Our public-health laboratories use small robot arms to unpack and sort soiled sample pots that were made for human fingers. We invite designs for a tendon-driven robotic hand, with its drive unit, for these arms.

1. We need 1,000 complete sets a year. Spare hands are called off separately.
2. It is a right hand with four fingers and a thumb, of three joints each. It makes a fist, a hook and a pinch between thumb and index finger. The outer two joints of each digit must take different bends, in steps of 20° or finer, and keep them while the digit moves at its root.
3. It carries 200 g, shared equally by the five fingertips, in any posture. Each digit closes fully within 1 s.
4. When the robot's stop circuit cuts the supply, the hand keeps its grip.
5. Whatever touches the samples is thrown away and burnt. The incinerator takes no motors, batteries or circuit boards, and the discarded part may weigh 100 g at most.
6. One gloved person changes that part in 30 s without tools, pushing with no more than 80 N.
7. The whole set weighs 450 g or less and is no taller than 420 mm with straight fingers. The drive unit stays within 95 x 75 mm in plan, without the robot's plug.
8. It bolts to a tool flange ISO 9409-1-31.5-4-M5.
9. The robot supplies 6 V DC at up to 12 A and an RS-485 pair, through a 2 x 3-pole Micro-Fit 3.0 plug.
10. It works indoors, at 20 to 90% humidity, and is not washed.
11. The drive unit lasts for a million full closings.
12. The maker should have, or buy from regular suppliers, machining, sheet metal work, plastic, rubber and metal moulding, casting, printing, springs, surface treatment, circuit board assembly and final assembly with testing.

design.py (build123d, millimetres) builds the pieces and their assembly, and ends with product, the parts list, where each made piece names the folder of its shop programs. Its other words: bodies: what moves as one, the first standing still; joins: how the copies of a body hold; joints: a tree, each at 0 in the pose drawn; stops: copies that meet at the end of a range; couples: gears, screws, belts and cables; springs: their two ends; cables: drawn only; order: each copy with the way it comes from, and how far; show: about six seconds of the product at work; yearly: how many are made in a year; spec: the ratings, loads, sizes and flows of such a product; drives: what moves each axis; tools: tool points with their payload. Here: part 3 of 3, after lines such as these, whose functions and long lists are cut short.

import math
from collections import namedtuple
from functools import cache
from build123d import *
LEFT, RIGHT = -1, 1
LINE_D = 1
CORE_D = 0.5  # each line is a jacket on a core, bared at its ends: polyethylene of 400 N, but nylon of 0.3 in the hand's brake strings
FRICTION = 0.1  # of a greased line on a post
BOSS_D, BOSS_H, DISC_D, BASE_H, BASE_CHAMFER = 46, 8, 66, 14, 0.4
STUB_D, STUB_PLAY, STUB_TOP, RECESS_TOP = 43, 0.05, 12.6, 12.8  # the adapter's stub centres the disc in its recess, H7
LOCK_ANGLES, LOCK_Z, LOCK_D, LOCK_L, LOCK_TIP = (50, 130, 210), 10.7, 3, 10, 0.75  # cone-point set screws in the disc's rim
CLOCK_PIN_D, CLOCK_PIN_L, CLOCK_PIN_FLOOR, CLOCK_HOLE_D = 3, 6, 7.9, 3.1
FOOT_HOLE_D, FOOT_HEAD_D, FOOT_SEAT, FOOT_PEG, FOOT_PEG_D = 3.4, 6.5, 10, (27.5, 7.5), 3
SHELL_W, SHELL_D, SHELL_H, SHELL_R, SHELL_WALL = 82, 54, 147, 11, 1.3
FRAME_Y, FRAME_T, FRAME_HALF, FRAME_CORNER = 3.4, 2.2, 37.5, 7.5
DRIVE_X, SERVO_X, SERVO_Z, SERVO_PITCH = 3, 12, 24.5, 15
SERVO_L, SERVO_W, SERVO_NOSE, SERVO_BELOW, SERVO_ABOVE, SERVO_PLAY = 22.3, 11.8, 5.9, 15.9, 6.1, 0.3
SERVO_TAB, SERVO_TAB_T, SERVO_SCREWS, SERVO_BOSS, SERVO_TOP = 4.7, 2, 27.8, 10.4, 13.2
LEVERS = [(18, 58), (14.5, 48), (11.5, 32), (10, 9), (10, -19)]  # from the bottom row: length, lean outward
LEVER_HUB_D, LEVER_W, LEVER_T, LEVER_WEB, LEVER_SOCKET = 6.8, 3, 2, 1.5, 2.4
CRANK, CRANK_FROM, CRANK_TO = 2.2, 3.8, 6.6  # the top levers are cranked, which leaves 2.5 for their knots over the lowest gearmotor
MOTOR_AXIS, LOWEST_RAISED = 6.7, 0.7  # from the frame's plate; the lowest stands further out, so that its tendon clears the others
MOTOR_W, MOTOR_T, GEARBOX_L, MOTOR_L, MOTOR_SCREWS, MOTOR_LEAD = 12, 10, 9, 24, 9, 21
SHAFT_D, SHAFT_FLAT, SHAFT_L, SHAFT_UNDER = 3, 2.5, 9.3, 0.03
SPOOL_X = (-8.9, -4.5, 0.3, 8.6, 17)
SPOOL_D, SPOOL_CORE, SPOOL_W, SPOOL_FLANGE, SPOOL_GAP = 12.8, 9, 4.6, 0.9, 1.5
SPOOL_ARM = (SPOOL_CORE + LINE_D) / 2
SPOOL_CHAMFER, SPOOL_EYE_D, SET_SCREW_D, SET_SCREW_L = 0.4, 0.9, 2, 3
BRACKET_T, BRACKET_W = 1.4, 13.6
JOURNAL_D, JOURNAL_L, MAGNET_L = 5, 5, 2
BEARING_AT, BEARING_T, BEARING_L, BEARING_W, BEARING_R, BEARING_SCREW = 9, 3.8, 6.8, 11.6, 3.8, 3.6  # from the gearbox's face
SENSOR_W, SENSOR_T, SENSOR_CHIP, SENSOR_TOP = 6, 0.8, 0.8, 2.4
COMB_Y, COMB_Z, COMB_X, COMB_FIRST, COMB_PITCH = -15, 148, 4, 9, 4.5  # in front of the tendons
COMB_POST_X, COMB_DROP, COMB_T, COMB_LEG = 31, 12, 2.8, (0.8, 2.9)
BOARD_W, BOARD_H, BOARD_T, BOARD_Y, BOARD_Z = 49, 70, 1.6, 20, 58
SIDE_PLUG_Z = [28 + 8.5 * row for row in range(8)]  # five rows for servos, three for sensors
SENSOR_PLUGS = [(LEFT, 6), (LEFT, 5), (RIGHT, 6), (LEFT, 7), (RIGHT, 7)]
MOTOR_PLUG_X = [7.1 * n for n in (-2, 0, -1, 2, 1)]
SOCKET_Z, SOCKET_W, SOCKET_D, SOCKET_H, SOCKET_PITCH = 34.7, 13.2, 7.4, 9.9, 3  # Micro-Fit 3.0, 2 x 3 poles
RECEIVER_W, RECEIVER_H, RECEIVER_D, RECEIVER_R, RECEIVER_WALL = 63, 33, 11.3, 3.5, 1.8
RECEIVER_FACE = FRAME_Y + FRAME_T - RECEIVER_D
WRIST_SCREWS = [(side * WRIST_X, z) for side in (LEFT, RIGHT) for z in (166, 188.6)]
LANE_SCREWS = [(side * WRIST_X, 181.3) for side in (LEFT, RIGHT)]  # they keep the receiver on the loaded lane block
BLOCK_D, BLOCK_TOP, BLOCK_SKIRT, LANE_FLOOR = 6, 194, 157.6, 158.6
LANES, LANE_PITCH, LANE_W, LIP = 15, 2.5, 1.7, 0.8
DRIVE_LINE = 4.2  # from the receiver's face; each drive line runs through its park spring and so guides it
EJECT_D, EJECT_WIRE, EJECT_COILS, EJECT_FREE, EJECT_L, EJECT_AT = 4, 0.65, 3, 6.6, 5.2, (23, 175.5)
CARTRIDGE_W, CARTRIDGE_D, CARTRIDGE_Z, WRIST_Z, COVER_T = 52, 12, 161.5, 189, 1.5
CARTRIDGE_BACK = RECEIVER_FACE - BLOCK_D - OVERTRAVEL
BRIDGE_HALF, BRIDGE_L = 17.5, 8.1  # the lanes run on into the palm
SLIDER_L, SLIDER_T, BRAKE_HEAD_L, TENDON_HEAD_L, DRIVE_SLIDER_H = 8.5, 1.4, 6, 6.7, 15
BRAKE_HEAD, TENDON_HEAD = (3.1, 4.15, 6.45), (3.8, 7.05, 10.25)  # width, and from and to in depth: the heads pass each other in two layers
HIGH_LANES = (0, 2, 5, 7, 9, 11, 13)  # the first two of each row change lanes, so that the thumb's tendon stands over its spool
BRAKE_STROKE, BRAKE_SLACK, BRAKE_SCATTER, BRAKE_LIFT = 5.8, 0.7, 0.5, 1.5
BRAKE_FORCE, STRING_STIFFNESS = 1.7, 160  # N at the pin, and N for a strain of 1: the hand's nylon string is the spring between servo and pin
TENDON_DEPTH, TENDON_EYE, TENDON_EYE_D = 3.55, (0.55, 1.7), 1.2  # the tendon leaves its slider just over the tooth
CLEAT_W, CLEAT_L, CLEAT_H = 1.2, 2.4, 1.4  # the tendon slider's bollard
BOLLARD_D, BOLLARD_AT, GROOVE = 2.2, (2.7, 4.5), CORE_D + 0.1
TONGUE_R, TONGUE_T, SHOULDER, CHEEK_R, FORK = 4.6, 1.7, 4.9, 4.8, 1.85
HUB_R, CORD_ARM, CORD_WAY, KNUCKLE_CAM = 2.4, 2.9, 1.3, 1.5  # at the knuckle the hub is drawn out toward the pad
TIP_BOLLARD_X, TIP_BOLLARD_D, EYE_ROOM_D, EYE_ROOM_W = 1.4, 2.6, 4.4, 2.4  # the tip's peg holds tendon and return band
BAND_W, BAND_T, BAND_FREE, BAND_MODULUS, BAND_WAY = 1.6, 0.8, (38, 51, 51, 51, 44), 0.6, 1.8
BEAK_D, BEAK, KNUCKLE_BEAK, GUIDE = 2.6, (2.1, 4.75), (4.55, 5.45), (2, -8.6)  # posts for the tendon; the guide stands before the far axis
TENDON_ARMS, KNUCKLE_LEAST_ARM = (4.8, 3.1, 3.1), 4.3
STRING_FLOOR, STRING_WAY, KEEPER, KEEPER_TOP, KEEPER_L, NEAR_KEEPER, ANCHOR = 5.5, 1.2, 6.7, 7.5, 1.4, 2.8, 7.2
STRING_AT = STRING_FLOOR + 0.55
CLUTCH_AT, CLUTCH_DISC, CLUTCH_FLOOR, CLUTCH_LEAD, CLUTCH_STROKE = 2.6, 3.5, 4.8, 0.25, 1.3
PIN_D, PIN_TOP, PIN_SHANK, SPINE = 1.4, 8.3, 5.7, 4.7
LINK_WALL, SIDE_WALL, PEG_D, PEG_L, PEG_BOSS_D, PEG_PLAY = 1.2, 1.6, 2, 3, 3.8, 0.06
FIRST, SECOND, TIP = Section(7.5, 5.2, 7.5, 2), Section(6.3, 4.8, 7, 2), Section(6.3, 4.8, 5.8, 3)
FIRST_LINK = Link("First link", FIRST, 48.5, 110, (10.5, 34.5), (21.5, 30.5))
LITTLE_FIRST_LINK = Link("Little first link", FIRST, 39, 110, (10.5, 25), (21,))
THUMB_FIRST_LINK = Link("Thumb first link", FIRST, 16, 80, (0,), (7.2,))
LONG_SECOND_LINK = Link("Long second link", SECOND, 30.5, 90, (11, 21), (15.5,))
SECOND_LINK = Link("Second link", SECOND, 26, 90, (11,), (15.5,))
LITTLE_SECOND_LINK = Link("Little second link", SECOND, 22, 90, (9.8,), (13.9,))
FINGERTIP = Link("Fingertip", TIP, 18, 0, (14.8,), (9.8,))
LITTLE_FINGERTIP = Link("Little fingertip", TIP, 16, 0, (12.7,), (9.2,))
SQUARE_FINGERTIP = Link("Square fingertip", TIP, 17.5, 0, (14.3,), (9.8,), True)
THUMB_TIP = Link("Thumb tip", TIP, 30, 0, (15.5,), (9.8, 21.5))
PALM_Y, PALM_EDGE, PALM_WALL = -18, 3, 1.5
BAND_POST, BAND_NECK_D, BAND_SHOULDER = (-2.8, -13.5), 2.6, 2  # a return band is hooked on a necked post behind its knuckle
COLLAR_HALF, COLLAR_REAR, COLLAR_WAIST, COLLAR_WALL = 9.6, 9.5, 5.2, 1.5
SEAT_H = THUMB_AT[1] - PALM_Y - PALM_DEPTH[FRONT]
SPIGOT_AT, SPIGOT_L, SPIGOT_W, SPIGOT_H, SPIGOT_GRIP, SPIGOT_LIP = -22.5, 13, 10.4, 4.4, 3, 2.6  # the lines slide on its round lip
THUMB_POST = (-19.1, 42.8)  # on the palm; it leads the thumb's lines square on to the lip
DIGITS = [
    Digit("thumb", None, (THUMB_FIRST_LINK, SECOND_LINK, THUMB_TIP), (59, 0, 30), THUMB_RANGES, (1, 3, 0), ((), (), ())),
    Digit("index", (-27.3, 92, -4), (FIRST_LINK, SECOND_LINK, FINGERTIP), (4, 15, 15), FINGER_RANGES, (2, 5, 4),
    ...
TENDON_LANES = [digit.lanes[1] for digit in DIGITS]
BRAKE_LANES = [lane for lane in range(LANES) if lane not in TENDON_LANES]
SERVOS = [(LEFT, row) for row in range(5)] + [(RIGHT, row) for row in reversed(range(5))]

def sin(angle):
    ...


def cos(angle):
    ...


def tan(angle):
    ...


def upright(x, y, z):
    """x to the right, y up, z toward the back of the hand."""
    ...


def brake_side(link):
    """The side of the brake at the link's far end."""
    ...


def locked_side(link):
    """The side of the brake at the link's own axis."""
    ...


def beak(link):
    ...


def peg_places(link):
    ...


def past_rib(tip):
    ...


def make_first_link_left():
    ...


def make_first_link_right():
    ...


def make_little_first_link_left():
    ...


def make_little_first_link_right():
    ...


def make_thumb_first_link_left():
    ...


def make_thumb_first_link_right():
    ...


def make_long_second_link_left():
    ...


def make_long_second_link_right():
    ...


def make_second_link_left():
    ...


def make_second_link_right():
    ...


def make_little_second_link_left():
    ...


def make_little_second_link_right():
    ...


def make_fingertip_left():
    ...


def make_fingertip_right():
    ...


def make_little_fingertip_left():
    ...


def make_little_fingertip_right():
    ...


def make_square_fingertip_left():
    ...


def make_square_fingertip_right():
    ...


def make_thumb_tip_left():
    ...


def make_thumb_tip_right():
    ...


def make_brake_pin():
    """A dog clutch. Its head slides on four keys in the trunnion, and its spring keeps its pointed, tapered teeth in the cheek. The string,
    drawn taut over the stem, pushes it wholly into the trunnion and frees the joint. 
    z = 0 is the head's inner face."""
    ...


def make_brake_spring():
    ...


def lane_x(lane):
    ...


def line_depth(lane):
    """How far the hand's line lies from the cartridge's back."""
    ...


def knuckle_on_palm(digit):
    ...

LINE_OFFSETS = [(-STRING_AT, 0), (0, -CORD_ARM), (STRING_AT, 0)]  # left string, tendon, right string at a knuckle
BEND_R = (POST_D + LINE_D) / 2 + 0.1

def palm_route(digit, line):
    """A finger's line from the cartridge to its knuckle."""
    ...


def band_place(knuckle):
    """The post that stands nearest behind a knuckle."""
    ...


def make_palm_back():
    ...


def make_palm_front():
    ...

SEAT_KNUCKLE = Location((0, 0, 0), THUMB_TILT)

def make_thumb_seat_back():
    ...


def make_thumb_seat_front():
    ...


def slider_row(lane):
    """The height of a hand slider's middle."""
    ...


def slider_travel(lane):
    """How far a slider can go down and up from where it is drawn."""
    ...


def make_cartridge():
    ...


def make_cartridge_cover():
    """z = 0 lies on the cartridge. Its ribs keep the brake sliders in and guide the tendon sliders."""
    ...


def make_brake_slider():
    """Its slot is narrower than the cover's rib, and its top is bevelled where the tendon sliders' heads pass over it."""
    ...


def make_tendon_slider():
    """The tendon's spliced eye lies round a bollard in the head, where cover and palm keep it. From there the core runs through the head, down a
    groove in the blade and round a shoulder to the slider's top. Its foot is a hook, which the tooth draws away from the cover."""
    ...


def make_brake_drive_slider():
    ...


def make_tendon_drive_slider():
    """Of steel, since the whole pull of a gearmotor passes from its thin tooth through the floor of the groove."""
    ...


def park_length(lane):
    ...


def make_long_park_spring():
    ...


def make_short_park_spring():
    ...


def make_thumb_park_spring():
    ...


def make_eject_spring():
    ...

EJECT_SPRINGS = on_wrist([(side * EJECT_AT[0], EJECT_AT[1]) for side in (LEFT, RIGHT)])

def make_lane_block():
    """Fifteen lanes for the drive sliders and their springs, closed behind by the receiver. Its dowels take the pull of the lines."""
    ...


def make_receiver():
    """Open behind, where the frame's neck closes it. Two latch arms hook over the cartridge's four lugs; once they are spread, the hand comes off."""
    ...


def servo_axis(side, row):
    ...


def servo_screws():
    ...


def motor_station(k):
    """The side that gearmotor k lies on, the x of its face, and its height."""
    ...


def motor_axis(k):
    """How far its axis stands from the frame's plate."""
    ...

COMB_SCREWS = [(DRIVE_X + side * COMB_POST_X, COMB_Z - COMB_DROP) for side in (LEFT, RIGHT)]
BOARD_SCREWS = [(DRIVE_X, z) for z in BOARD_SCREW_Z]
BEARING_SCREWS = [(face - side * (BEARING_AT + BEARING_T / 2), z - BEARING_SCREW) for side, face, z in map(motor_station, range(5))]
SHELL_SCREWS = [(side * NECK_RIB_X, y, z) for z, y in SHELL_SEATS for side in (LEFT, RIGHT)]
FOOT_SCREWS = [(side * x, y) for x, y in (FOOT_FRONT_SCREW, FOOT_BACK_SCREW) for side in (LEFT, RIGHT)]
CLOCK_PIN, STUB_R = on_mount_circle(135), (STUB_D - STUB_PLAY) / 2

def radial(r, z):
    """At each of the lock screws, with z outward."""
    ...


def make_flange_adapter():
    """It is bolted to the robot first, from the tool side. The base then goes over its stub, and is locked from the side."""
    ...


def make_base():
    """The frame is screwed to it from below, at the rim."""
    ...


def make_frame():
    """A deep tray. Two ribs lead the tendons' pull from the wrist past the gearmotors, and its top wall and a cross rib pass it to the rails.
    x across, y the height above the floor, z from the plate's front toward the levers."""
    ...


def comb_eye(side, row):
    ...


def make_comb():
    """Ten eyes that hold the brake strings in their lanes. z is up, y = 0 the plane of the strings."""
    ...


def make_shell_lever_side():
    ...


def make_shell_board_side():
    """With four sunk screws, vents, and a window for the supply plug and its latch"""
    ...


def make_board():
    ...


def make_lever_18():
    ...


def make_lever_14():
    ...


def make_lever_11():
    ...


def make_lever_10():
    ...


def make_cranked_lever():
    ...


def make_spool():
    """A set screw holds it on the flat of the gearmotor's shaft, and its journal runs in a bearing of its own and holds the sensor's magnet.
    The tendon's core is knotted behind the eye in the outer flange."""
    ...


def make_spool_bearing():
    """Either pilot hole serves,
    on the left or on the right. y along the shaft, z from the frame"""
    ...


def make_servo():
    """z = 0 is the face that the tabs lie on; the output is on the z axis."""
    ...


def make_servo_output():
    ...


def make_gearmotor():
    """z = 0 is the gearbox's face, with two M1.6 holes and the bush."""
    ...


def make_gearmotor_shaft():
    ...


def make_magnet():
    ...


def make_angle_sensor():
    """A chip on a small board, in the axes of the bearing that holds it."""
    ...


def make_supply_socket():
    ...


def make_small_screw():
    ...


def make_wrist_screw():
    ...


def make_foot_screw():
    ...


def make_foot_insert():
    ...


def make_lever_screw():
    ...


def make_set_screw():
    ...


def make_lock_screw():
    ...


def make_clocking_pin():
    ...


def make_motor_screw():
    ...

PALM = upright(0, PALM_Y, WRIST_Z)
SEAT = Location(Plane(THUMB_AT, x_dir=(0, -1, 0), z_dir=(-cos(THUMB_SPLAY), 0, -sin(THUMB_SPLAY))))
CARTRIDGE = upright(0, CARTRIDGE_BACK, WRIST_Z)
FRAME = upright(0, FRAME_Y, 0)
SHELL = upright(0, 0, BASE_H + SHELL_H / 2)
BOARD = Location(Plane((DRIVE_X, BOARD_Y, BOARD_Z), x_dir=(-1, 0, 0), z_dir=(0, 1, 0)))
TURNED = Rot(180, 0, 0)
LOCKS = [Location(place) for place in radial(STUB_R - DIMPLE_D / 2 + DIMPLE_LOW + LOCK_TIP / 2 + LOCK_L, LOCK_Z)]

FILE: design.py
def root_place(digit):
    """The knuckle's collar, in the axes of a link."""
    collar = PALM * knuckle_on_palm(digit) if digit.knuckle else SEAT * SEAT_KNUCKLE
    return collar * Location(Plane((0, 0, 0), x_dir=(0, 0, -1), z_dir=(1, 0, 0)))


def link_place(digit, k):
    before = link_place(digit, k - 1) * Pos(0, digit.links[k - 1].length) if k else root_place(digit)
    return before * Rot(0, 0, -digit.pose[k])


def brake_place(digit, k):
    """The far axis of link k, turned with the next link, with z toward the brake's side."""
    return link_place(digit, k + 1) * (Location() if brake_side(digit.links[k]) == RIGHT else Rot(0, 180, 0))


def links_of(link):
    return [link_place(digit, k) for digit in DIGITS for k in range(3) if digit.links[k] == link]


BRAKES = [(digit, k) for digit in DIGITS for k in (0, 1)]


def servo_place(side, row):
    x, z = servo_axis(side, row)
    return upright(x, FRAME_Y, z) * Rot(0, 0, 0 if side == RIGHT else 180)


def output_place(side, row):
    x, z = servo_axis(side, row)
    return upright(x, FRAME_Y, z) * Rot(0, 0, -side * LEVERS[row][1])


def lever_place(side, row):
    return output_place(side, row) * Pos(0, 0, SERVO_TOP + LEVER_WEB - LEVER_T)


def levers_of(row):
    return [lever_place(side, row) for side in (LEFT, RIGHT)]


def motor_place(k):
    side, face, z = motor_station(k)
    return Location(Plane((face, FRAME_Y - motor_axis(k), z), x_dir=(0, 0, 1), z_dir=(-side, 0, 0)))


def bearing_place(k):
    side, face, z = motor_station(k)
    return Location(Plane((face - side * BEARING_AT, FRAME_Y + MOTOR_AXIS - motor_axis(k), z), x_dir=(0, 0, side), z_dir=(0, -1, 0)))


def shaft_place(k):
    """The flat, and with it the spool's set screw, faces the levers' side."""
    return motor_place(k) * Rot(0, 0, -90 * motor_station(k)[0])


def set_screw_place(k):
    return spool_place(k) * Pos(SHAFT_FLAT - SHAFT_D / 2 + SET_SCREW_L) * Rot(0, 90, 0)


def spool_place(k):
    return shaft_place(k) * Pos(0, 0, BRACKET_T + SPOOL_GAP + SPOOL_W / 2)


def slider_place(lane):
    return upright(lane_x(lane), CARTRIDGE_BACK, slider_row(lane))


def drive_slider_place(lane):
    return Location(Plane((lane_x(lane), RECEIVER_FACE, slider_row(lane)), x_dir=(0, -1, 0), z_dir=(-1, 0, 0)))


def park_place(lane):
    return Pos(lane_x(lane), RECEIVER_FACE - DRIVE_LINE, LANE_FLOOR)


def hand_slider_name(lane):
    return f"{'Tendon' if lane in TENDON_LANES else 'Brake'} slider"


def drive_slider_name(lane):
    return f"{'Tendon' if lane in TENDON_LANES else 'Brake'} drive slider"


def park_spring_name(lane):
    return f"{'Thumb' if lane == TENDON_LANES[0] else 'Long' if lane in HIGH_LANES else 'Short'} park spring"


def lanes_of(naming, name):
    return [lane for lane in range(LANES) if naming(lane) == name]


def copies(make, places):
    piece = make()
    return [place * piece for place in places]


if __name__ == "__main__":
    assembly = Compound(children=[
        Location() * make_base(),  # Base-1
        Location() * make_flange_adapter(),  # Flange adapter-1
        Pos(*CLOCK_PIN[0], CLOCK_PIN_FLOOR) * make_clocking_pin(),  # Clocking pin-1
        *copies(make_lock_screw, LOCKS),  # Lock screw
        FRAME * make_frame(),  # Frame-1
        *copies(make_foot_insert, [Pos(x, y, BASE_H) * TURNED for x, y in FOOT_SCREWS]),  # Foot insert
        *copies(make_foot_screw, [Pos(x, y, FOOT_SEAT) * TURNED for x, y in FOOT_SCREWS]),  # Foot screw
        *copies(make_gearmotor, [motor_place(k) for k in range(5)]),  # Gearmotor
        *copies(make_gearmotor_shaft, [shaft_place(k) for k in range(5)]),  # Gearmotor shaft
        *copies(make_motor_screw, [motor_place(k) * Pos(end * MOTOR_SCREWS / 2, 0, BRACKET_T) for k in range(5) for end in (-1, 1)]),  # Motor screw
        *copies(make_spool, [spool_place(k) for k in range(5)]),  # Spool
        *copies(make_set_screw, [set_screw_place(k) for k in range(5)]),  # Set screw
        *copies(make_magnet, [spool_place(k) * Pos(0, 0, SPOOL_W / 2 + JOURNAL_L - MAGNET_L) for k in range(5)]),  # Magnet
        *copies(make_spool_bearing, [bearing_place(k) for k in range(5)]),  # Spool bearing
        *copies(make_angle_sensor, [bearing_place(k) for k in range(5)]),  # Angle sensor
        *copies(make_servo, [servo_place(*servo) for servo in SERVOS]),  # Servo
        *copies(make_servo_output, [output_place(*servo) for servo in SERVOS]),  # Servo output
        *copies(make_small_screw, [upright(x, FRAME_Y - SERVO_TAB_T, z) for x, z in servo_screws()]),  # Tapping screw
        *copies(make_lever_18, levers_of(0)),  # Lever 18
        *copies(make_lever_14, levers_of(1)),  # Lever 14
        *copies(make_lever_11, levers_of(2)),  # Lever 11
        *copies(make_lever_10, levers_of(3)),  # Lever 10
        *copies(make_cranked_lever, levers_of(4)),  # Cranked lever
        *copies(make_lever_screw, [lever_place(*servo) * Pos(0, 0, LEVER_T) for servo in SERVOS]),  # Lever screw
        Pos(DRIVE_X, COMB_Y, COMB_Z) * make_comb(),  # Comb-1
        *copies(make_small_screw, [upright(x, COMB_Y + COMB_LEG[0] + 0.1, z) for x, z in COMB_SCREWS]),  # Tapping screw
        BOARD * make_board(),  # Board-1
        *copies(make_small_screw, [upright(x, BOARD_Y + BOARD_T, z) * TURNED for x, z in BOARD_SCREWS]),  # Tapping screw
        BOARD * Pos(0, SOCKET_Z - BOARD_Z, BOARD_T) * make_supply_socket(),  # Supply socket-1
        *copies(make_small_screw, [upright(x, FRAME_Y + FRAME_T, z) * TURNED for x, z in BEARING_SCREWS]),  # Tapping screw
        SHELL * make_shell_lever_side(),  # Shell lever side-1
        SHELL * make_shell_board_side(),  # Shell board side-1
        *copies(make_small_screw, [upright(x, y + SHELL_WALL, z) * TURNED for x, y, z in SHELL_SCREWS]),  # Tapping screw
        upright(0, FRAME_Y + FRAME_T, WRIST_Z) * make_receiver(),  # Receiver-1
        upright(0, RECEIVER_FACE, WRIST_Z) * make_lane_block(),  # Lane block-1
        *copies(make_small_screw, [upright(x, RECEIVER_FACE + RECEIVER_WALL, z) * TURNED for x, z in LANE_SCREWS]),  # Tapping screw
        *copies(make_eject_spring, [CARTRIDGE * Pos(x, y, -EJECT_L) for x, y in EJECT_SPRINGS]),  # Eject spring
        *copies(make_wrist_screw, [upright(x, FRAME_Y + FRAME_T, z) * TURNED for x, z in WRIST_SCREWS]),  # Wrist screw
        *copies(make_tendon_drive_slider, map(drive_slider_place, lanes_of(drive_slider_name, "Tendon drive slider"))),  # Tendon drive slider
        *copies(make_brake_drive_slider, map(drive_slider_place, lanes_of(drive_slider_name, "Brake drive slider"))),  # Brake drive slider
        *copies(make_long_park_spring, map(park_place, lanes_of(park_spring_name, "Long park spring"))),  # Long park spring
        *copies(make_short_park_spring, map(park_place, lanes_of(park_spring_name, "Short park spring"))),  # Short park spring
        park_place(TENDON_LANES[0]) * make_thumb_park_spring(),  # Thumb park spring-1
        CARTRIDGE * make_cartridge(),  # Cartridge-1
        CARTRIDGE * Pos(0, 0, CARTRIDGE_D - COVER_T) * make_cartridge_cover(),  # Cartridge cover-1
        *copies(make_tendon_slider, map(slider_place, lanes_of(hand_slider_name, "Tendon slider"))),  # Tendon slider
        *copies(make_brake_slider, map(slider_place, lanes_of(hand_slider_name, "Brake slider"))),  # Brake slider
        PALM * make_palm_back(),  # Palm back-1
        PALM * make_palm_front(),  # Palm front-1
        SEAT * make_thumb_seat_back(),  # Thumb seat back-1
        SEAT * make_thumb_seat_front(),  # Thumb seat front-1
        *copies(make_first_link_left, links_of(FIRST_LINK)),  # First link left
        *copies(make_first_link_right, links_of(FIRST_LINK)),  # First link right
        *copies(make_little_first_link_left, links_of(LITTLE_FIRST_LINK)),  # Little first link left
        *copies(make_little_first_link_right, links_of(LITTLE_FIRST_LINK)),  # Little first link right
        *copies(make_thumb_first_link_left, links_of(THUMB_FIRST_LINK)),  # Thumb first link left
        *copies(make_thumb_first_link_right, links_of(THUMB_FIRST_LINK)),  # Thumb first link right
        *copies(make_long_second_link_left, links_of(LONG_SECOND_LINK)),  # Long second link left
        *copies(make_long_second_link_right, links_of(LONG_SECOND_LINK)),  # Long second link right
        *copies(make_second_link_left, links_of(SECOND_LINK)),  # Second link left
        *copies(make_second_link_right, links_of(SECOND_LINK)),  # Second link right
        *copies(make_little_second_link_left, links_of(LITTLE_SECOND_LINK)),  # Little second link left
        *copies(make_little_second_link_right, links_of(LITTLE_SECOND_LINK)),  # Little second link right
        *copies(make_fingertip_left, links_of(FINGERTIP)),  # Fingertip left
        *copies(make_fingertip_right, links_of(FINGERTIP)),  # Fingertip right
        *copies(make_little_fingertip_left, links_of(LITTLE_FINGERTIP)),  # Little fingertip left
        *copies(make_little_fingertip_right, links_of(LITTLE_FINGERTIP)),  # Little fingertip right
        *copies(make_square_fingertip_left, links_of(SQUARE_FINGERTIP)),  # Square fingertip left
        *copies(make_square_fingertip_right, links_of(SQUARE_FINGERTIP)),  # Square fingertip right
        *copies(make_thumb_tip_left, links_of(THUMB_TIP)),  # Thumb tip left
        *copies(make_thumb_tip_right, links_of(THUMB_TIP)),  # Thumb tip right
        *copies(make_brake_pin, [brake_place(*brake) * Pos(0, 0, CLUTCH_AT) for brake in BRAKES]),  # Brake pin
        *copies(make_brake_spring, [brake_place(*brake) * Pos(0, 0, -SPINE) for brake in BRAKES]),  # Brake spring
    ])


# ---- Names of copies and bodies

JOINT_NAMES, LINK_NAMES = ("knuckle", "middle joint", "end joint"), ("first link", "second link", "tip")
LEVER_NAMES = ("Lever 18", "Lever 14", "Lever 11", "Lever 10", "Cranked lever")


def link_copy(digit, k, side):
    link = digit.links[k]
    number = sum(other.links[k] == link for other in DIGITS[:DIGITS.index(digit) + 1])
    return f"{link.name} {'left' if side == LEFT else 'right'}-{number}"


def lane_copy(naming, lane):
    return f"{naming(lane)}-{lanes_of(naming, naming(lane)).index(lane) + 1}"


def lever_copy(n):
    side, row = SERVOS[n]
    return f"{LEVER_NAMES[row]}-{1 + (side == RIGHT)}"


def numbered(name, first, last):
    return [f"{name}-{n}" for n in range(first, last + 1)]


def link_body(digit, k):
    return f"{digit.name} {LINK_NAMES[k]}" if k >= 0 else "frame"


def joint_name(digit, k):
    return f"{digit.name} {JOINT_NAMES[k]}"


def brake_lane(digit, k):
    return digit.lanes[2 if brake_side(digit.links[k]) == RIGHT else 0]


def brake_name(digit, k):
    return f"{digit.name} {('middle', 'end')[k]} brake"


def lane_name(lane):
    """What the line in this lane works."""
    if lane in TENDON_LANES:
        return f"{DIGITS[TENDON_LANES.index(lane)].name} tendon"
    return next(brake_name(*brake) for brake in BRAKES if brake_lane(*brake) == lane)


def point(place, x=0.0, y=0.0, z=0.0):
    return [round(v, 3) for v in (place * Pos(x, y, z)).position]


def way(place, x=0.0, y=0.0, z=0.0):
    return [round(v, 5) for v in (place * Pos(x, y, z)).position - place.position]


# ---- Lines, cords and leads

BLUE, ORANGE, LATEX = "#6f8cf0 plastic", "#f0794a plastic", "#e6d6cc rubber"


def laid(d, finish, stations, radius=3.2):
    """A cable through stations (body, point), straight between them and rounded at each."""
    bodies, points = [body for body, _ in stations], [Vector(*at) for _, at in stations]
    legs = [b - a for a, b in zip(points, points[1:])]
    through = [(bodies[0], points[0], legs[0])]
    for body, corner, before, after in zip(bodies[1:], points[1:], legs, legs[1:]):
        turn = before.get_angle(after)
        reach = min(radius * math.tan(math.radians(turn) / 2), 0.49 * before.length, 0.49 * after.length)
        if reach < 0.35:
            through.append((body, corner, before + after))
        else:
            through += [(body, corner - before.normalized() * reach, before), (body, corner + after.normalized() * reach, after)]
    through.append((bodies[-1], points[-1], legs[-1]))
    return {"d": d, "finish": finish, "through": [[body, [round(v, 2) for v in at], [round(v, 3) for v in heading.normalized()]] for body, at,
                                                  heading in through]}


def bight(d, finish, body, place, start, post, post_d):
    """A loop from start round a post and back, at the height z of start."""
    start, radius = Vector(start), (post_d + d) / 2
    reach = Vector(*post, start.Z) - start
    end = start + reach * (1 + radius / reach.length)
    aside = reach.normalized().cross(Vector(0, 0, 1)) * radius * (reach.length + radius) / math.sqrt(reach.length ** 2 - radius ** 2)
    return laid(d, finish, [(body, point(place, *at)) for at in (start, end + aside, end - aside, start)], radius)


def through_seat(line):
    """Round the thumb's post, over the spigot's lip and up the seat."""
    (x, y), (across, depth) = THUMB_POST, ((2.9, 0), (0.7, -1.1), (1.8, 1.1))[line]
    route = [point(PALM, x + BEND_R + 0.1, y + 1, depth),
             point(SEAT, SEAT_H + SPIGOT_H + 0.6 + (line == 2), SPIGOT_AT - SPIGOT_L / 2 + SPIGOT_LIP + 0.2, across)]
    if line == 2:
        route.append(point(SEAT, SEAT_H - PALM_WALL - 0.5, SPIGOT_AT + SPIGOT_L / 2 - LINK_WALL, 1))
    return route


def to_knuckle(digit, line):
    """From the hand slider through the palm to the rear of the knuckle."""
    lane, (x, z) = digit.lanes[line], LINE_OFFSETS[line]
    aside = 0.25 if line == 1 else 0
    stations = [(f"{lane_name(lane)} slider", point(slider_place(lane), aside, SLIDER_L / 2, line_depth(lane)))]
    route = [point(PALM, lane_x(lane) + aside, BRIDGE_L, line_depth(lane) + PALM_Y - CARTRIDGE_BACK)]
    if digit.knuckle:
        route += [point(PALM, *at) for at in palm_route(digit, line)[1:]]
    else:
        route += [*through_seat(line), point(SEAT * SEAT_KNUCKLE, x, -COLLAR_REAR - 1.2, z)]
    return stations + [("frame", at) for at in route]


def hand_tendon(digit):
    """Each end of its core is a locked splice, 30 long and stitched, which holds 300 N. The eyes are made on two pins of a jig and stretched
    at 100 N, which sets its length."""
    stations, clear = to_knuckle(digit, 1), (BEAK_D + LINE_D) / 2 + 0.1
    stations.append(("frame", point(root_place(digit), CORD_ARM, -7.5)))
    for k, link in enumerate(digit.links):
        (x, y), cam = beak(link), 0 if k else KNUCKLE_CAM
        on, off = digit.pose[k] - 18 * (k > 0 and digit.links[k - 1].bend > 90), 41 if k else 29  # where it meets and leaves the hub
        reach = (CORD_ARM + 0.1) / cos((off - on) / 2)
        corners = [(cam + reach * cos((on + off) / 2), reach * sin((on + off) / 2))] * (on < off) + [(x - clear - 0.4, y - 0.3)]
        corners.append((CORD_ARM, min(link.pegs[0] or link.length, link.hooks[0]) - 0.4 if link.bend else past_rib(link)))
        if link.bend > 90:
            corners += [(CORD_ARM, link.pegs[-1] + 0.5), (GUIDE[0] - clear - 0.3, link.length + GUIDE[1])]
        elif link.bend:
            corners.append((CORD_ARM, link.length - SHOULDER))
        stations += [(link_body(digit, k), point(link_place(digit, k), *corner)) for corner in corners]
    return laid(LINE_D, BLUE, stations, BEND_R)


def tendon_eyes(digit):
    """Round the bollards of the tip and of the slider."""
    tip, lane, (x, y), level = digit.links[2], digit.lanes[1], TENDON_EYE, TENDON_HEAD[2] - CLEAT_H + GROOVE / 2
    half, end, down = (CLEAT_W + GROOVE) / 2, -(CLEAT_L + GROOVE) / 2, (x - 0.15, y)
    route = [(*down, level), (half, CLEAT_L / 3, level), (half, end, level), (-half, end, level), (-half, y - 0.3, level), (*down, level)]
    standing = [(*down, level), (*down, TENDON_DEPTH), (0.4, SLIDER_L / 2, TENDON_DEPTH)]
    return [bight(CORE_D, BLUE, link_body(digit, 2), link_place(digit, 2), (CORD_ARM, past_rib(tip), 0.5), *peg_places(tip), TIP_BOLLARD_D),
            *[laid(CORE_D, BLUE, [(f"{lane_name(lane)} slider", point(slider_place(lane), *at)) for at in part], radius)
              for part, radius in ((route, half), (standing, 2.4))]]


def string_stations(digit, k):
    side = brake_side(digit.links[k])
    z = side * STRING_AT
    stations = to_knuckle(digit, 1 + side)
    for j in range(k + 1):
        at, body = link_place(digit, j), link_body(digit, j)
        bulge, end = BEND_R / cos(digit.pose[j] / 2) - BEND_R, digit.links[j].length - (1.7 if j == k else 5.4)
        stations += [(body, point(at, x, y, z)) for x, y in ((-bulge, 0.2), (0, SHOULDER), (0, end))]
    stations.append((brake_name(digit, k), point(brake_place(digit, k), 0, 0, PIN_TOP + LINE_D + 0.3)))
    return stations + [(link_body(digit, k + 1), point(link_place(digit, k + 1), 0, y, z)) for y in (ANCHOR - 1.2, ANCHOR)]


def brake_string(digit, k):
    """It is knotted to length in a jig. Its nylon core swells with the hand's nylon, so damp air doesn't use up its slack."""
    return laid(LINE_D, ORANGE, string_stations(digit, k), BEND_R)


def band_anchor(digit):
    """The knuckle's collar, and in its axes the post that the band is hooked on."""
    if not digit.knuckle:
        return SEAT * SEAT_KNUCKLE, BAND_POST
    knuckle = knuckle_on_palm(digit)
    return PALM * knuckle, point(knuckle.inverse(), *band_place(knuckle))[:2]

def band_pull(digit, bent):
    """Of both strands, in N, with the joints bent by so many degrees in all."""
    first, second, tip = digit.links
    length = math.hypot(*band_anchor(digit)[1]) + first.length + second.length + tip.pegs[0] + 2 * TIP_BOLLARD_D + math.radians(bent) * CORD_ARM
    stretch = length / BAND_FREE[DIGITS.index(digit)]
    return BAND_MODULUS * 2 * BAND_W * BAND_T * (stretch - stretch ** -2)


def return_band(digit):
    """A rubber band from the tip's bollard, behind the three hubs, to a post behind the knuckle. It is laid in stretched, on a thread, with
    silicone grease. At 2 to 2.6 times its length each strand is 1.1 x 0.55, and the two pull 2.7 to 3.8 N: 8 to 11 N mm at each joint, where the
    digit's weight asks 4.3 at most."""
    (collar, post), tip, arm, strand = band_anchor(digit), digit.links[2], CORD_ARM + 0.05, 0.8
    rear = (0, -COLLAR_REAR - 0.3, arm)
    stations = [("frame", point(collar, *rear))]
    for k, link in enumerate(digit.links):
        corners = (-arm - 0.05, -arm * tan(digit.pose[k] / 2)), (-arm, SHOULDER), (-arm, link.length - 5 if link.bend else past_rib(link))
        stations += [(link_body(digit, k), point(link_place(digit, k), *corner)) for corner in corners]
    return [laid(1.2, LATEX, stations, arm), bight(strand, LATEX, "frame", collar, rear, post, BAND_NECK_D),
            bight(strand, LATEX, link_body(digit, 2), link_place(digit, 2), (-arm, past_rib(tip), -0.3), *peg_places(tip), TIP_BOLLARD_D)]


def to_drive_slider(lane):
    """A brake string comes over the flared floor of its lane's mouth, in front of the tendons."""
    foot, flare = park_place(lane), -0.9 if lane in BRAKE_LANES else 0
    return [("frame", point(foot, 0, flare, BLOCK_SKIRT - LANE_FLOOR - 0.4)), ("frame", point(foot, 0, 0, 0.3)),
            (f"{lane_name(lane)} slider", point(foot, 0, 0, park_length(lane)))]


def drive_tendon(k):
    """Wound in eighths of a turn from the eye in the outer flange; a closed digit adds more than half a turn."""
    lane, radius, eighths = TENDON_LANES[k], SPOOL_ARM + 0.05, 12 if k else 10
    side, _, z = motor_station(k)
    wound = []
    for step in range(eighths + 1):
        angle, x = 45 * (step - eighths), SPOOL_X[k] - side * (0.85 - step * LINE_D / 8)
        at = [round(v, 2) for v in (x, FRAME_Y - motor_axis(k) - radius * cos(angle), z + radius * sin(angle))]
        wound.append(["frame" if step else f"{lane_name(lane)} spool", at, [0, round(sin(angle), 3), round(cos(angle), 3)]])
    line = laid(LINE_D, BLUE, [("frame", wound[-1][1]), *to_drive_slider(lane)])
    return {**line, "through": wound[:-1] + line["through"]}


def drive_string(n):
    """Knotted at the lever."""
    side, row = SERVOS[n]
    lane, x = BRAKE_LANES[n], comb_eye(side, row)
    eye = point(lever_place(side, row), 0, LEVERS[row][0], CRANK * (row == 4) + LEVER_T + LINE_D / 2)
    return laid(LINE_D, ORANGE, [(f"{lane_name(lane)} lever", eye), ("frame", (x, COMB_Y, COMB_Z - COMB_T)), ("frame", (x, COMB_Y, COMB_Z + 1.1)),
                                 *to_drive_slider(lane)])


PLUG_Y = BOARD_Y + BOARD_T + 1.4


def lead(d, route, pitch, colours):
    """The cores of a flat lead, side by side."""
    middle = (len(colours) - 1) / 2
    return [laid(d, f"{colour} rubber", [("frame", Vector(at) + Vector(pitch) * (k - middle)) for at in route], 3 * d) for k,
            colour in enumerate(colours)]


def to_side_plug(side, row, x):
    edge = DRIVE_X + side * (BOARD_W / 2 - 1)
    return [(x, PLUG_Y, SIDE_PLUG_Z[row]), (edge, PLUG_Y, SIDE_PLUG_Z[row])]


def servo_lead(side, row):
    """From the case's outer end, along the rail to its plug."""
    x, z = servo_axis(side, row)
    end, y = x + side * (SERVO_L - SERVO_NOSE), FRAME_Y + SERVO_BELOW - 2
    x = end + side * (2.2 - 0.3 * (side == RIGHT))
    return lead(0.7, [(end, y, z + 3.5), (x, y, z + 3.5), *to_side_plug(side, row, x)], (0, 0.55, 0.55), ("brown", "red", "yellow"))


def motor_lead(k):
    """Through the plate and over the ribs."""
    side, face, z = motor_station(k)
    x, plug, top = face + side * (MOTOR_LEAD - 1.2), DRIVE_X + MOTOR_PLUG_X[k], BOARD_Z + BOARD_H / 2
    route = [(x, FRAME_Y - motor_axis(k) + MOTOR_T / 2, z - 1), (x, PLUG_Y - 1.5, z - 1), (plug, PLUG_Y - 1, top + 3), (plug, PLUG_Y, top - 1)]
    return lead(0.8, route, (1, 0, 0), ("white", "light grey"))


def sensor_lead(k):
    side, row = SENSOR_PLUGS[k]
    x, y, z = point(bearing_place(k), 0, BEARING_T + SENSOR_CHIP + SENSOR_T / 2)
    beside = DRIVE_X + side * (BOARD_W / 2 + 10 - row)
    route = [(x, y, z), (x, PLUG_Y + 0.8, z), (beside, PLUG_Y + 0.8, min(z, BOARD_Z + BOARD_H / 2 + 7) - 3), *to_side_plug(side, row, beside)]
    return lead(0.6, route, (0, 0.5, 0.7), ("black", "red", "white"))


# ---- Drives

# At the spool, N m and degrees a second: a quarter of the stall torque of 0.54, and the gearbox's limit, at 0.8 A. They pull 27 and 48 N.
MOTOR_RATED, MOTOR_PEAK, MOTOR_SPEED = 0.135, 0.24, 500
SERVO_RATED, SERVO_PEAK, SERVO_SPEED = 0.06, 0.18, 500
TENDON_EFFICIENCY = 0.6  # greased: spool bearing 0.95, lanes 0.87, knuckle 0.95, and 0.77 round the posts of the index finger, which has most
BAND_TORQUE = max(band_pull(digit, sum(digit.ranges)) for digit in DIGITS) * CORD_ARM / 1000  # N m, which a return band takes in a fist


def at_knuckle(torque):
    """What is left for the work, where the tendon's arm is least."""
    return round(torque * KNUCKLE_LEAST_ARM / SPOOL_ARM * TENDON_EFFICIENCY - BAND_TORQUE, 3)


def brake_pull(digit, k):
    """The slider's stroke that brings BRAKE_FORCE to the pin, which needs 1.5 N against its spring and the return band's torque. It is worked
    out for the longest string, with friction at every post and with the joints on the way fully bent."""
    points = [Vector(at) for _, at in string_stations(digit, k)[:-3]]
    legs = [b - a for a, b in zip(points, points[1:])]
    turns = [0] + [before.get_angle(after) for before, after in zip(legs, legs[1:])]
    for j in range(k + 1):
        turns[3 * (j - k) - 2] += digit.ranges[j] - digit.pose[j]
    pull, stretch = BRAKE_FORCE, 0
    for leg, turn in zip(reversed(legs), reversed(turns)):
        stretch += pull * leg.length / STRING_STIFFNESS
        pull *= math.exp(FRICTION * math.radians(turn))
    return round(BRAKE_SLACK + BRAKE_SCATTER + BRAKE_LIFT + stretch, 1)


def release(digit, k):
    """How far the brake's lever turns, away from upright, to free the joint. Each servo's zero is trimmed against a gauge cartridge, which takes
    out the drive line's knots. With friction the longest lever frees its joint at 0.052 N m. The rest of its swing, at 0.095 at most, covers the
    scatter; it then eases the string by 0.5 and holds it with under 0.05."""
    side, row = SERVOS[BRAKE_LANES.index(brake_lane(digit, k))]
    (length, lean), (x, z) = LEVERS[row], servo_axis(side, row)
    across, up = side * (comb_eye(side, row) - x), COMB_Z - COMB_T - z
    reach, start = math.hypot(across, up), abs(lean - math.degrees(math.atan2(across, up)))
    line = math.sqrt(length ** 2 + reach ** 2 - 2 * length * reach * cos(start)) + brake_pull(digit, k)
    return round(math.degrees(math.acos((length ** 2 + reach ** 2 - line ** 2) / (2 * length * reach))) - start, 1)


def spool_turn(mm):
    return round(math.degrees(mm / SPOOL_ARM), 1)


bodies, joints, drives, couples, springs, stops, joins = {"frame": []}, [], [], [], [], [], []

for n, digit in enumerate(DIGITS):
    lane, motor = TENDON_LANES[n], [f"Gearmotor-{n + 1}", f"Gearmotor shaft-{n + 1}"]
    spool, slider, (down, up) = f"{lane_name(lane)} spool", f"{lane_name(lane)} slider", slider_travel(lane)
    for k in range(3):
        at, body = link_place(digit, k), link_body(digit, k)
        bodies[body] = [link_copy(digit, k, LEFT), link_copy(digit, k, RIGHT)]
        joins.append([*bodies[body], "snap"])
        joint = {"name": joint_name(digit, k), "type": "hinge", "on": link_body(digit, k - 1), "moves": body, "at": point(at),
                 "axis": way(at, 0, 0, -1),
                 "range": [-digit.pose[k], digit.ranges[k] - digit.pose[k]]}
        if k:
            cheek = link_copy(digit, k - 1, locked_side(digit.links[k]))
            joint |= {"holds_by": [f"Brake pin-{BRAKES.index((digit, k - 1)) + 1}", cheek],
                      "after": {f"{brake_name(digit, k - 1)} lever": release(digit, k - 1)}}
        if digit.name in ("index", "middle") or (k and digit.name == "thumb"):  # thumb and fingers meet unless the thumb is open
            joint["after"] = joint.get("after", {}) | {"thumb knuckle": -DIGITS[0].pose[0]}
        joints.append(joint)
    couples += [{"follows": slider, "drive": joint_name(digit, k), "ratio": round(math.radians(TENDON_ARMS[k]), 4), "cable": True} for k in (2, 1, 0)]
    couples.append({"follows": spool, "drive": slider, "ratio": spool_turn(1), "cable": True})
    bodies[spool] = [motor[1], f"Spool-{n + 1}", f"Set screw-{n + 1}", f"Magnet-{n + 1}"]
    joins.append([f"Magnet-{n + 1}", f"Spool-{n + 1}", "glue"])
    joints.append({"name": spool, "type": "hinge", "on": "frame", "moves": spool, "at": point(spool_place(n)), "axis": [1, 0, 0]})
    drives.append({"joint": joint_name(digit, 0), "by": motor, "rated": at_knuckle(MOTOR_RATED), "peak": at_knuckle(MOTOR_PEAK),
                   "speed": round(MOTOR_SPEED * SPOOL_ARM / sum(TENDON_ARMS))})

for n, (digit, k) in enumerate(BRAKES):
    at, name, m = brake_place(digit, k), brake_name(digit, k), BRAKE_LANES.index(brake_lane(digit, k))
    (column, row), side = SERVOS[m], brake_side(digit.links[k])
    lever_body, pin, swing = f"{name} lever", f"Brake pin-{n + 1}", release(digit, k)
    pull = brake_pull(digit, k)
    bodies[name], bodies[lever_body] = [pin], [f"Servo output-{m + 1}", lever_copy(m), f"Lever screw-{m + 1}"]
    bodies[link_body(digit, k)].append(f"Brake spring-{n + 1}")
    joints.append({"name": name, "type": "slide", "on": link_body(digit, k + 1), "moves": name, "at": point(at), "axis": way(at, 0, 0, -1),
                   "range": [0, CLUTCH_STROKE]})
    joints.append({"name": lever_body, "type": "hinge", "on": "frame", "moves": lever_body, "at": point(lever_place(column, row)),
                   "axis": [0, column * math.copysign(1, LEVERS[row][1]), 0], "range": [0, swing]})
    drives.append({"joint": lever_body, "by": [f"Servo-{m + 1}", f"Servo output-{m + 1}"], "rated": SERVO_RATED, "peak": SERVO_PEAK,
                   "speed": SERVO_SPEED})
    couples.append({"follows": f"{name} slider", "drive": lever_body, "ratio": round(pull / swing, 5), "cable": True})
    couples.append({"follows": name, "drive": f"{name} slider", "ratio": CLUTCH_STROKE / pull, "cable": True})
    springs.append({"copy": f"Brake spring-{n + 1}", "from": [link_body(digit, k), point(at, 0, 0, -SPINE)],
                    "to": [name, point(at, 0, 0, CLUTCH_AT)]})
    stops += [{"joint": name, "at": 0, "between": [pin, link_copy(digit, k, side)]},
              {"joint": name, "at": CLUTCH_STROKE, "between": [pin, link_copy(digit, k + 1, side)]}]

for lane in range(LANES):
    name, (down, up) = f"{lane_name(lane)} slider", slider_travel(lane)
    bodies[name] = [lane_copy(drive_slider_name, lane), lane_copy(hand_slider_name, lane)]
    joints.append({"name": name, "type": "slide", "on": "frame", "moves": name, "at": point(slider_place(lane)), "axis": [0, 0, -1],
                   "range": [round(-up, 2), round(down, 2)]})
    springs.append({"copy": lane_copy(park_spring_name, lane), "from": ["frame", point(park_place(lane))],
                    "to": [name, point(park_place(lane), 0, 0, park_length(lane))]})
    if lane in BRAKE_LANES:
        stops += [{"joint": name, "at": 0, "between": [bodies[name][1], "Cartridge-1"]},
                  {"joint": name, "at": down, "between": [bodies[name][0], "Lane block-1"]}]

joins += [[*pair, "snap"] for pair in (("Palm back-1", "Palm front-1"), ("Thumb seat back-1", "Thumb seat front-1"),
                                       ("Thumb seat back-1", "Palm front-1"), ("Thumb seat front-1", "Palm front-1"),
                                       ("Cartridge cover-1", "Cartridge-1"), ("Cartridge-1", "Receiver-1"),
                                       ("Shell lever side-1", "Shell board side-1"))]
joins += [[insert, "Frame-1", "press"] for insert in numbered("Foot insert", 1, 4)] + [["Supply socket-1", "Board-1", "solder"]]
joins += [[spring, "Lane block-1", "press"] for spring in numbered("Eject spring", 1, 2)] + [["Clocking pin-1", "Flange adapter-1", "press"]]


# ---- Order of assembly. Each digit is built with its lines hanging free. The thumb's are threaded through the palm's socket before its seat
# snaps in. All are then led round the posts, with the digits straight, and hooked in their sliders, and the bands on their posts; cover and back
# shut them in.

FROM_BACK, FROM_FRONT = [0, -1, 0], [0, 1, 0]  # of the hand


def put(names, direction=None, travel=20):
    step = {"put": names if isinstance(names, list) else [names]}
    return {**step, "from": direction, "travel": travel} if direction else step


def link_group(digit, k):
    """Link k with all that lies beyond it, built from the tip down. The pin is dropped into its seat, the next link is lowered on it and swung
    until its keys slip in, and only then does the spring go in, from the other side."""
    side = brake_side(digit.links[k]) or RIGHT
    direction = way(link_place(digit, k), 0, 0, -side)
    steps, before = [put(link_copy(digit, k, side))], []
    if k < 2:
        n = BRAKES.index((digit, k)) + 1
        before = link_group(digit, k + 1)
        steps += [put(f"Brake pin-{n}", direction), put(f"@{link_body(digit, k + 1)}", direction), put(f"Brake spring-{n}", direction)]
    return before + [{"group": link_body(digit, k), "steps": steps + [put(link_copy(digit, k, -side), direction)]}]


def drive_pack_order():
    """The forearm is built aside, with its base, and goes on the robot's adapter last."""
    below, screws = [0, 0, -1], lambda first, last, way: put(numbered("Tapping screw", first, last), way)
    arm = [put("Frame-1"), put(numbered("Foot insert", 1, 4), below, 10)]
    for k in range(5):
        outward = [-motor_station(k)[0], 0, 0]
        arm += [put([f"Gearmotor-{k + 1}", f"Gearmotor shaft-{k + 1}"], FROM_BACK), put(numbered("Motor screw", 2 * k + 1, 2 * k + 2), outward, 10)]
    for k in range(5):
        outward = [-motor_station(k)[0], 0, 0]
        arm += [put(f"Spool-{k + 1}", outward, 8), put(f"Magnet-{k + 1}", outward, 4), put(f"@bearing {k + 1}", outward, 5)]
    arm += [screws(25, 29, FROM_FRONT), put(numbered("Set screw", 1, 5), FROM_BACK, 10)]
    arm += [put([f"Servo-{n}", f"Servo output-{n}"], FROM_BACK, 35) for n in range(1, 11)]
    arm += [screws(1, 20, FROM_BACK), *[put(lever_copy(n), FROM_BACK, 10) for n in range(10)], put(numbered("Lever screw", 1, 10), FROM_BACK, 10),
            put("Comb-1", FROM_BACK), screws(21, 22, FROM_BACK), put("@board", FROM_FRONT), screws(23, 24, FROM_FRONT),
            put("@lanes", FROM_BACK, 25), put(numbered("Wrist screw", 1, 4), FROM_FRONT),
            put("Shell board side-1", FROM_FRONT, 40), screws(30, 33, FROM_FRONT), put("Shell lever side-1", FROM_BACK, 40),
            put("Base-1", below), put(numbered("Foot screw", 1, 4), below, 10)]
    lanes = [put("Lane block-1"), put(numbered("Eject spring", 1, 2), FROM_BACK),
             put([lane_copy(drive_slider_name, lane) for lane in range(LANES)], FROM_FRONT),
             put([lane_copy(park_spring_name, lane) for lane in range(LANES)], FROM_FRONT), put("Receiver-1", FROM_FRONT, 30),
             screws(34, 35, FROM_FRONT)]
    bearings = [{"group": f"bearing {n}", "steps": [put(f"Spool bearing-{n}"), put(f"Angle sensor-{n}", FROM_FRONT)]} for n in range(1, 6)]
    return [*bearings, {"group": "board", "steps": [put("Board-1"), put("Supply socket-1", FROM_FRONT)]}, {"group": "lanes", "steps": lanes},
            {"group": "forearm", "steps": arm}, put("Flange adapter-1"), put("Clocking pin-1", [0, 0, 1], 10), put("@forearm", [0, 0, 1]),
            *[put(f"Lock screw-{n}", way(place, 0, 0, 1), 15) for n, place in enumerate(LOCKS, 1)]]


def hand_order():
    thumb, dorsal = DIGITS[0], way(SEAT, 0, 0, 1)
    straighten = {"at": point(link_place(thumb, 0)), "axis": way(link_place(thumb, 0), 0, 0, 1), "angle": thumb.pose[0]}
    seat = [put("Thumb seat front-1"), {**put("@thumb first link", dorsal), "turn": straighten}, put("Thumb seat back-1", dorsal)]
    hand = [put("Palm front-1"), put("@thumb", FROM_FRONT), put("Cartridge-1", FROM_BACK),
            *[put(f"@{link_body(digit, 0)}", FROM_BACK) for digit in DIGITS[1:]], put(numbered("Brake slider", 1, 10), FROM_BACK),
            put(numbered("Tendon slider", 1, 5), FROM_BACK), put("Cartridge cover-1", FROM_BACK), put("Palm back-1", FROM_BACK)]
    parked = {lane_copy(drive_slider_name, lane): [0, 0, slider_travel(lane)[1]] for lane in TENDON_LANES}  # lifted by their springs
    return [*[step for digit in DIGITS for step in link_group(digit, 0)], {"group": "thumb", "steps": seat}, {"group": "hand", "steps": hand},
            {**put("@hand", FROM_BACK, 30), "aside": parked}]




def grip(finger, thumb, free=(), thumb_free=()):
    """Joint angles from the straight digit (None: as it stands), and the brakes that are drawn off."""
    move = {}
    for digit in DIGITS:
        angles, off = (thumb, thumb_free) if digit is DIGITS[0] else (finger, free)
        move |= {joint_name(digit, k): 0 if angle is None else angle - digit.pose[k] for k, angle in enumerate(angles)}
        move |= {f"{brake_name(digit, k)} lever": release(digit, k) * (k in off) for k in (0, 1)}
    return move


OPEN, RAISED, MIDDLE, END, BOTH = (0, 0, 0), (0, None, None), (0,), (1,), (0, 1)
BENT, HOOKED = (0, 0, 15), (15, 75, 45)
SHOW = [(grip(RAISED, RAISED), 0.4), (grip(RAISED, RAISED, BOTH, BOTH), 0.15), (grip(OPEN, OPEN, BOTH, BOTH), 0.4), (grip(OPEN, OPEN), 0.15),
        (grip(OPEN, (90, 0, 0)), 0.5), (grip(OPEN, (90, 0, 0), (), MIDDLE), 0.15), (grip(OPEN, (90, 10, 0), (), MIDDLE), 0.2),
        (grip(OPEN, (90, 0, 0), (), MIDDLE), 0.2), (grip(OPEN, (90, 0, 0), (), END), 0.15), (grip(OPEN, (90, 0, 15), (), END), 0.2),
        (grip(OPEN, (90, 0, 15)), 0.15), (grip(OPEN, BENT), 0.5), (grip((90, 0, 0), BENT), 0.5), (grip((90, 0, 0), BENT, MIDDLE), 0.15),
        (grip((90, 75, 0), BENT, MIDDLE), 0.5), (grip((90, 75, 0), BENT, END), 0.15), (grip((90, 75, 45), BENT, END), 0.4),
        (grip((90, 75, 45), BENT), 0.15), (grip(HOOKED, BENT), 0.5), (grip(HOOKED, (35, 0, 15)), 0.4), (grip(HOOKED, (35, 0, 15)), 0.4)]

SKIN, SLATE = "#c49c86 clear plastic", "#4b5663 anodised aluminium"


def made(material, finish, *names, folder=None, **more):
    return {name: {"folder": folder or name.lower().replace(" ", "_"), "material": material, "finish": finish, **more} for name in names}


def tapped(d, pitch, places, start, end):
    return [{"male": False, "d": d, "pitch": pitch, "from": [x, y, start], "to": [x, y, end]} for x, y in places]


GEARMOTOR = "N20 gear motor 6 V 380:1, 84 rpm, 1.6 A at stall, with lead and plug"
SERVO = "micro servo 6 V 0.18 Nm, 0.8 A at stall, metal gears, case 22.3 x 11.8 x 26.3, with lead and plug"

product = {
    "name": "Tendon hand with string brakes, cartridge and drive pack",
    "yearly": 1000,
    "pieces": {
        **made("PA6", SKIN, *dict.fromkeys(f"{link.name} {side}" for digit in DIGITS for link in digit.links for side in ("left", "right"))),
        **made("PA6", SKIN, "Palm back", "Palm front", "Thumb seat back", "Thumb seat front"),
        **made("PA6", "#bd9f84 plastic", "Cartridge"),
        **made("PA6", "#bd9f84 clear plastic", "Cartridge cover"),
        **made("acetal (POM)", "#2b2422 plastic", "Brake pin"),
        **made("acetal (POM)", BLUE, "Tendon slider"),
        **made("acetal (POM)", ORANGE, "Brake slider"),
        **made("stainless steel 316", "stainless steel", "Tendon drive slider"),
        **made("acetal (POM)", ORANGE, "Brake drive slider", folder="drive_slider"),
        **made("spring steel", "steel", "Brake spring", "Long park spring", "Short park spring", "Thumb park spring", "Eject spring"),
        **made("PA6", "#a2a7b1 plastic", "Lane block"),
        **made("PA6", "#e4e4e0 clear plastic", "Spool bearing"),
        **made("PC", "#a2a7b1 plastic", "Receiver"),
        **made("PC", "clear", "Frame", "Comb", "Shell lever side", "Shell board side"),
        **made("PA6-GF30", "#d9dadb plastic", *LEVER_NAMES),
        **made("aluminium 6061-T6", "aluminium", "Spool",
               threads=[{"male": False, "d": SET_SCREW_D, "pitch": 0.4, "from": [SPOOL_CORE / 2, 0, 0], "to": [SHAFT_FLAT - SHAFT_D / 2, 0, 0]}]),
        **made("FR4", "green plastic", "Board"),
        **made("aluminium 6061-T6", SLATE, "Flange adapter"),
        **made("aluminium 6061-T6", SLATE, "Base",
               threads=[{"male": False, "d": LOCK_D, "pitch": 0.5, "from": list(outer.origin), "to": list(inner.origin)}
                        for outer, inner in zip(radial(DISC_D / 2, LOCK_Z), radial(STUB_D / 2, LOCK_Z))]),
        "Gearmotor": {"bought": GEARMOTOR, "finish": "#3f8f66 paint", "grams": 9,
                      "threads": tapped(1.6, 0.35, [(-MOTOR_SCREWS / 2, 0), (MOTOR_SCREWS / 2, 0)], 0, -2.5)},
        "Gearmotor shaft": {"bought": GEARMOTOR, "finish": "steel", "grams": 0.7},
        "Servo": {"bought": SERVO, "finish": "#4a9a72 plastic", "grams": 11.3},
        "Servo output": {"bought": SERVO, "finish": "brass", "grams": 0.7, "threads": tapped(2, 0.4, [(0, 0)], SERVO_TOP, SERVO_TOP - 5)},
        "Magnet": {"bought": "NdFeB magnet 3 x 2, magnetised across", "finish": "nickel", "grams": 0.1},
        "Angle sensor": {"bought": "magnetic angle sensor 3.3 V 10 mA, 12 bit analogue, on a 6 x 9 board, with lead and four-pole JST SH plug",
                         "finish": "green plastic", "grams": 0.2},
        "Supply socket": {"bought": "Micro-Fit 3.0 power socket 43045-0612, 2 x 3 poles of 8 A, latching", "finish": "black plastic", "grams": 1.5},
        "Foot insert": {"bought": "INSERT M3x4"},
        "Tapping screw": {"bought": "TAPPING 2.2x6.5"},
        "Wrist screw": {"bought": "TAPPING 2.9x16"},
        "Clocking pin": {"bought": "ISO2338 3x6"},
        # The five kinds below have a nylon locking patch.
        "Lock screw": {"bought": "ISO4027 M3x10 set screw, cone point", "finish": "blackened steel", "material": "alloy steel 42CrMo4", "grams": 0.4,
                       "threads": [{"male": True, "d": LOCK_D, "pitch": 0.5, "from": [0, 0, 0], "to": [0, 0, (LOCK_D - LOCK_TIP) / 2 - LOCK_L]}]},
        "Foot screw": {"bought": "ISO7380 M3x8", "finish": "blackened steel"},
        "Lever screw": {"bought": "ISO10642 M2x5", "finish": "blackened steel"},
        "Set screw": {"bought": "ISO4026 M2x3", "finish": "blackened steel"},
        "Motor screw": {"bought": "ISO7045 M1.6x3"},
    },
    "bodies": bodies,
    "joins": joins,
    "joints": joints,
    "drives": drives,
    "couples": couples,
    "springs": springs,
    "stops": stops,
    "tools": [{"on": link_copy(digit, 2, RIGHT), "at": point(link_place(digit, 2), TIP.pad, digit.links[2].length - 7), "payload_kg": 0.04}
              for digit in DIGITS],  # 200 g in all
    # Rails: 6 V 12 A from the robot, whose stop circuit cuts it, by two pairs of poles of J1 and the 12 A fuse; 3.3 V 110 mA from the
    #   board's regulator, behind a diode and a store of its own, for controller and sensors. J1's other two poles take the robot's RS-485 pair:
    #   a transceiver that bears -7 to 12 V between the grounds, behind a surge diode and two resistors, and ends the line with 120 ohms.
    # Controller: BOOT0 is pulled down, so it always starts its own program.
    # Gearmotors 1 to 5: an interlocked bridge each, which coasts while the controller is in reset; a comparator on its shunt ends each pulse at
    #   0.8 A; leads to J2 to J6. A stalled motor is eased to 0.25 A (0.23 W) after 2 s, and friction keeps the grip. Pushed harder, the spur
    #   gearbox turns back.
    # Angle sensors 1 to 5: 3.3 V and an analogue input each; leads to J17 to J21. A spool turns 300 degrees, so its angle is absolute.
    #   Their plugs have four poles (ground, 3.3 V, empty, angle), so that none goes into a servo's three-pole socket with its 6 V.
    # Servos 1 to 10: 6 V, 0.8 A at stall, and a pulse output of the controller each; leads to J7 to J16. With all fifteen motors stalled the
    #   board draws 12 A; the servos start 10 ms apart, with the tendons eased. The hand has no electrics.
    "cables": [*[line for digit in DIGITS for line in (hand_tendon(digit), *tendon_eyes(digit), *return_band(digit))],
               *[brake_string(*brake) for brake in BRAKES], *[drive_tendon(k) for k in range(5)], *[drive_string(n) for n in range(10)],
               *[core for servo in SERVOS for core in servo_lead(*servo)], *[core for k in range(5) for core in motor_lead(k) + sensor_lead(k)]],
    "order": drive_pack_order() + hand_order(),
    "show": [{"move": move, "seconds": seconds} for move, seconds in SHOW],
    "spec": {"grams": 450, "volts": 6},
}
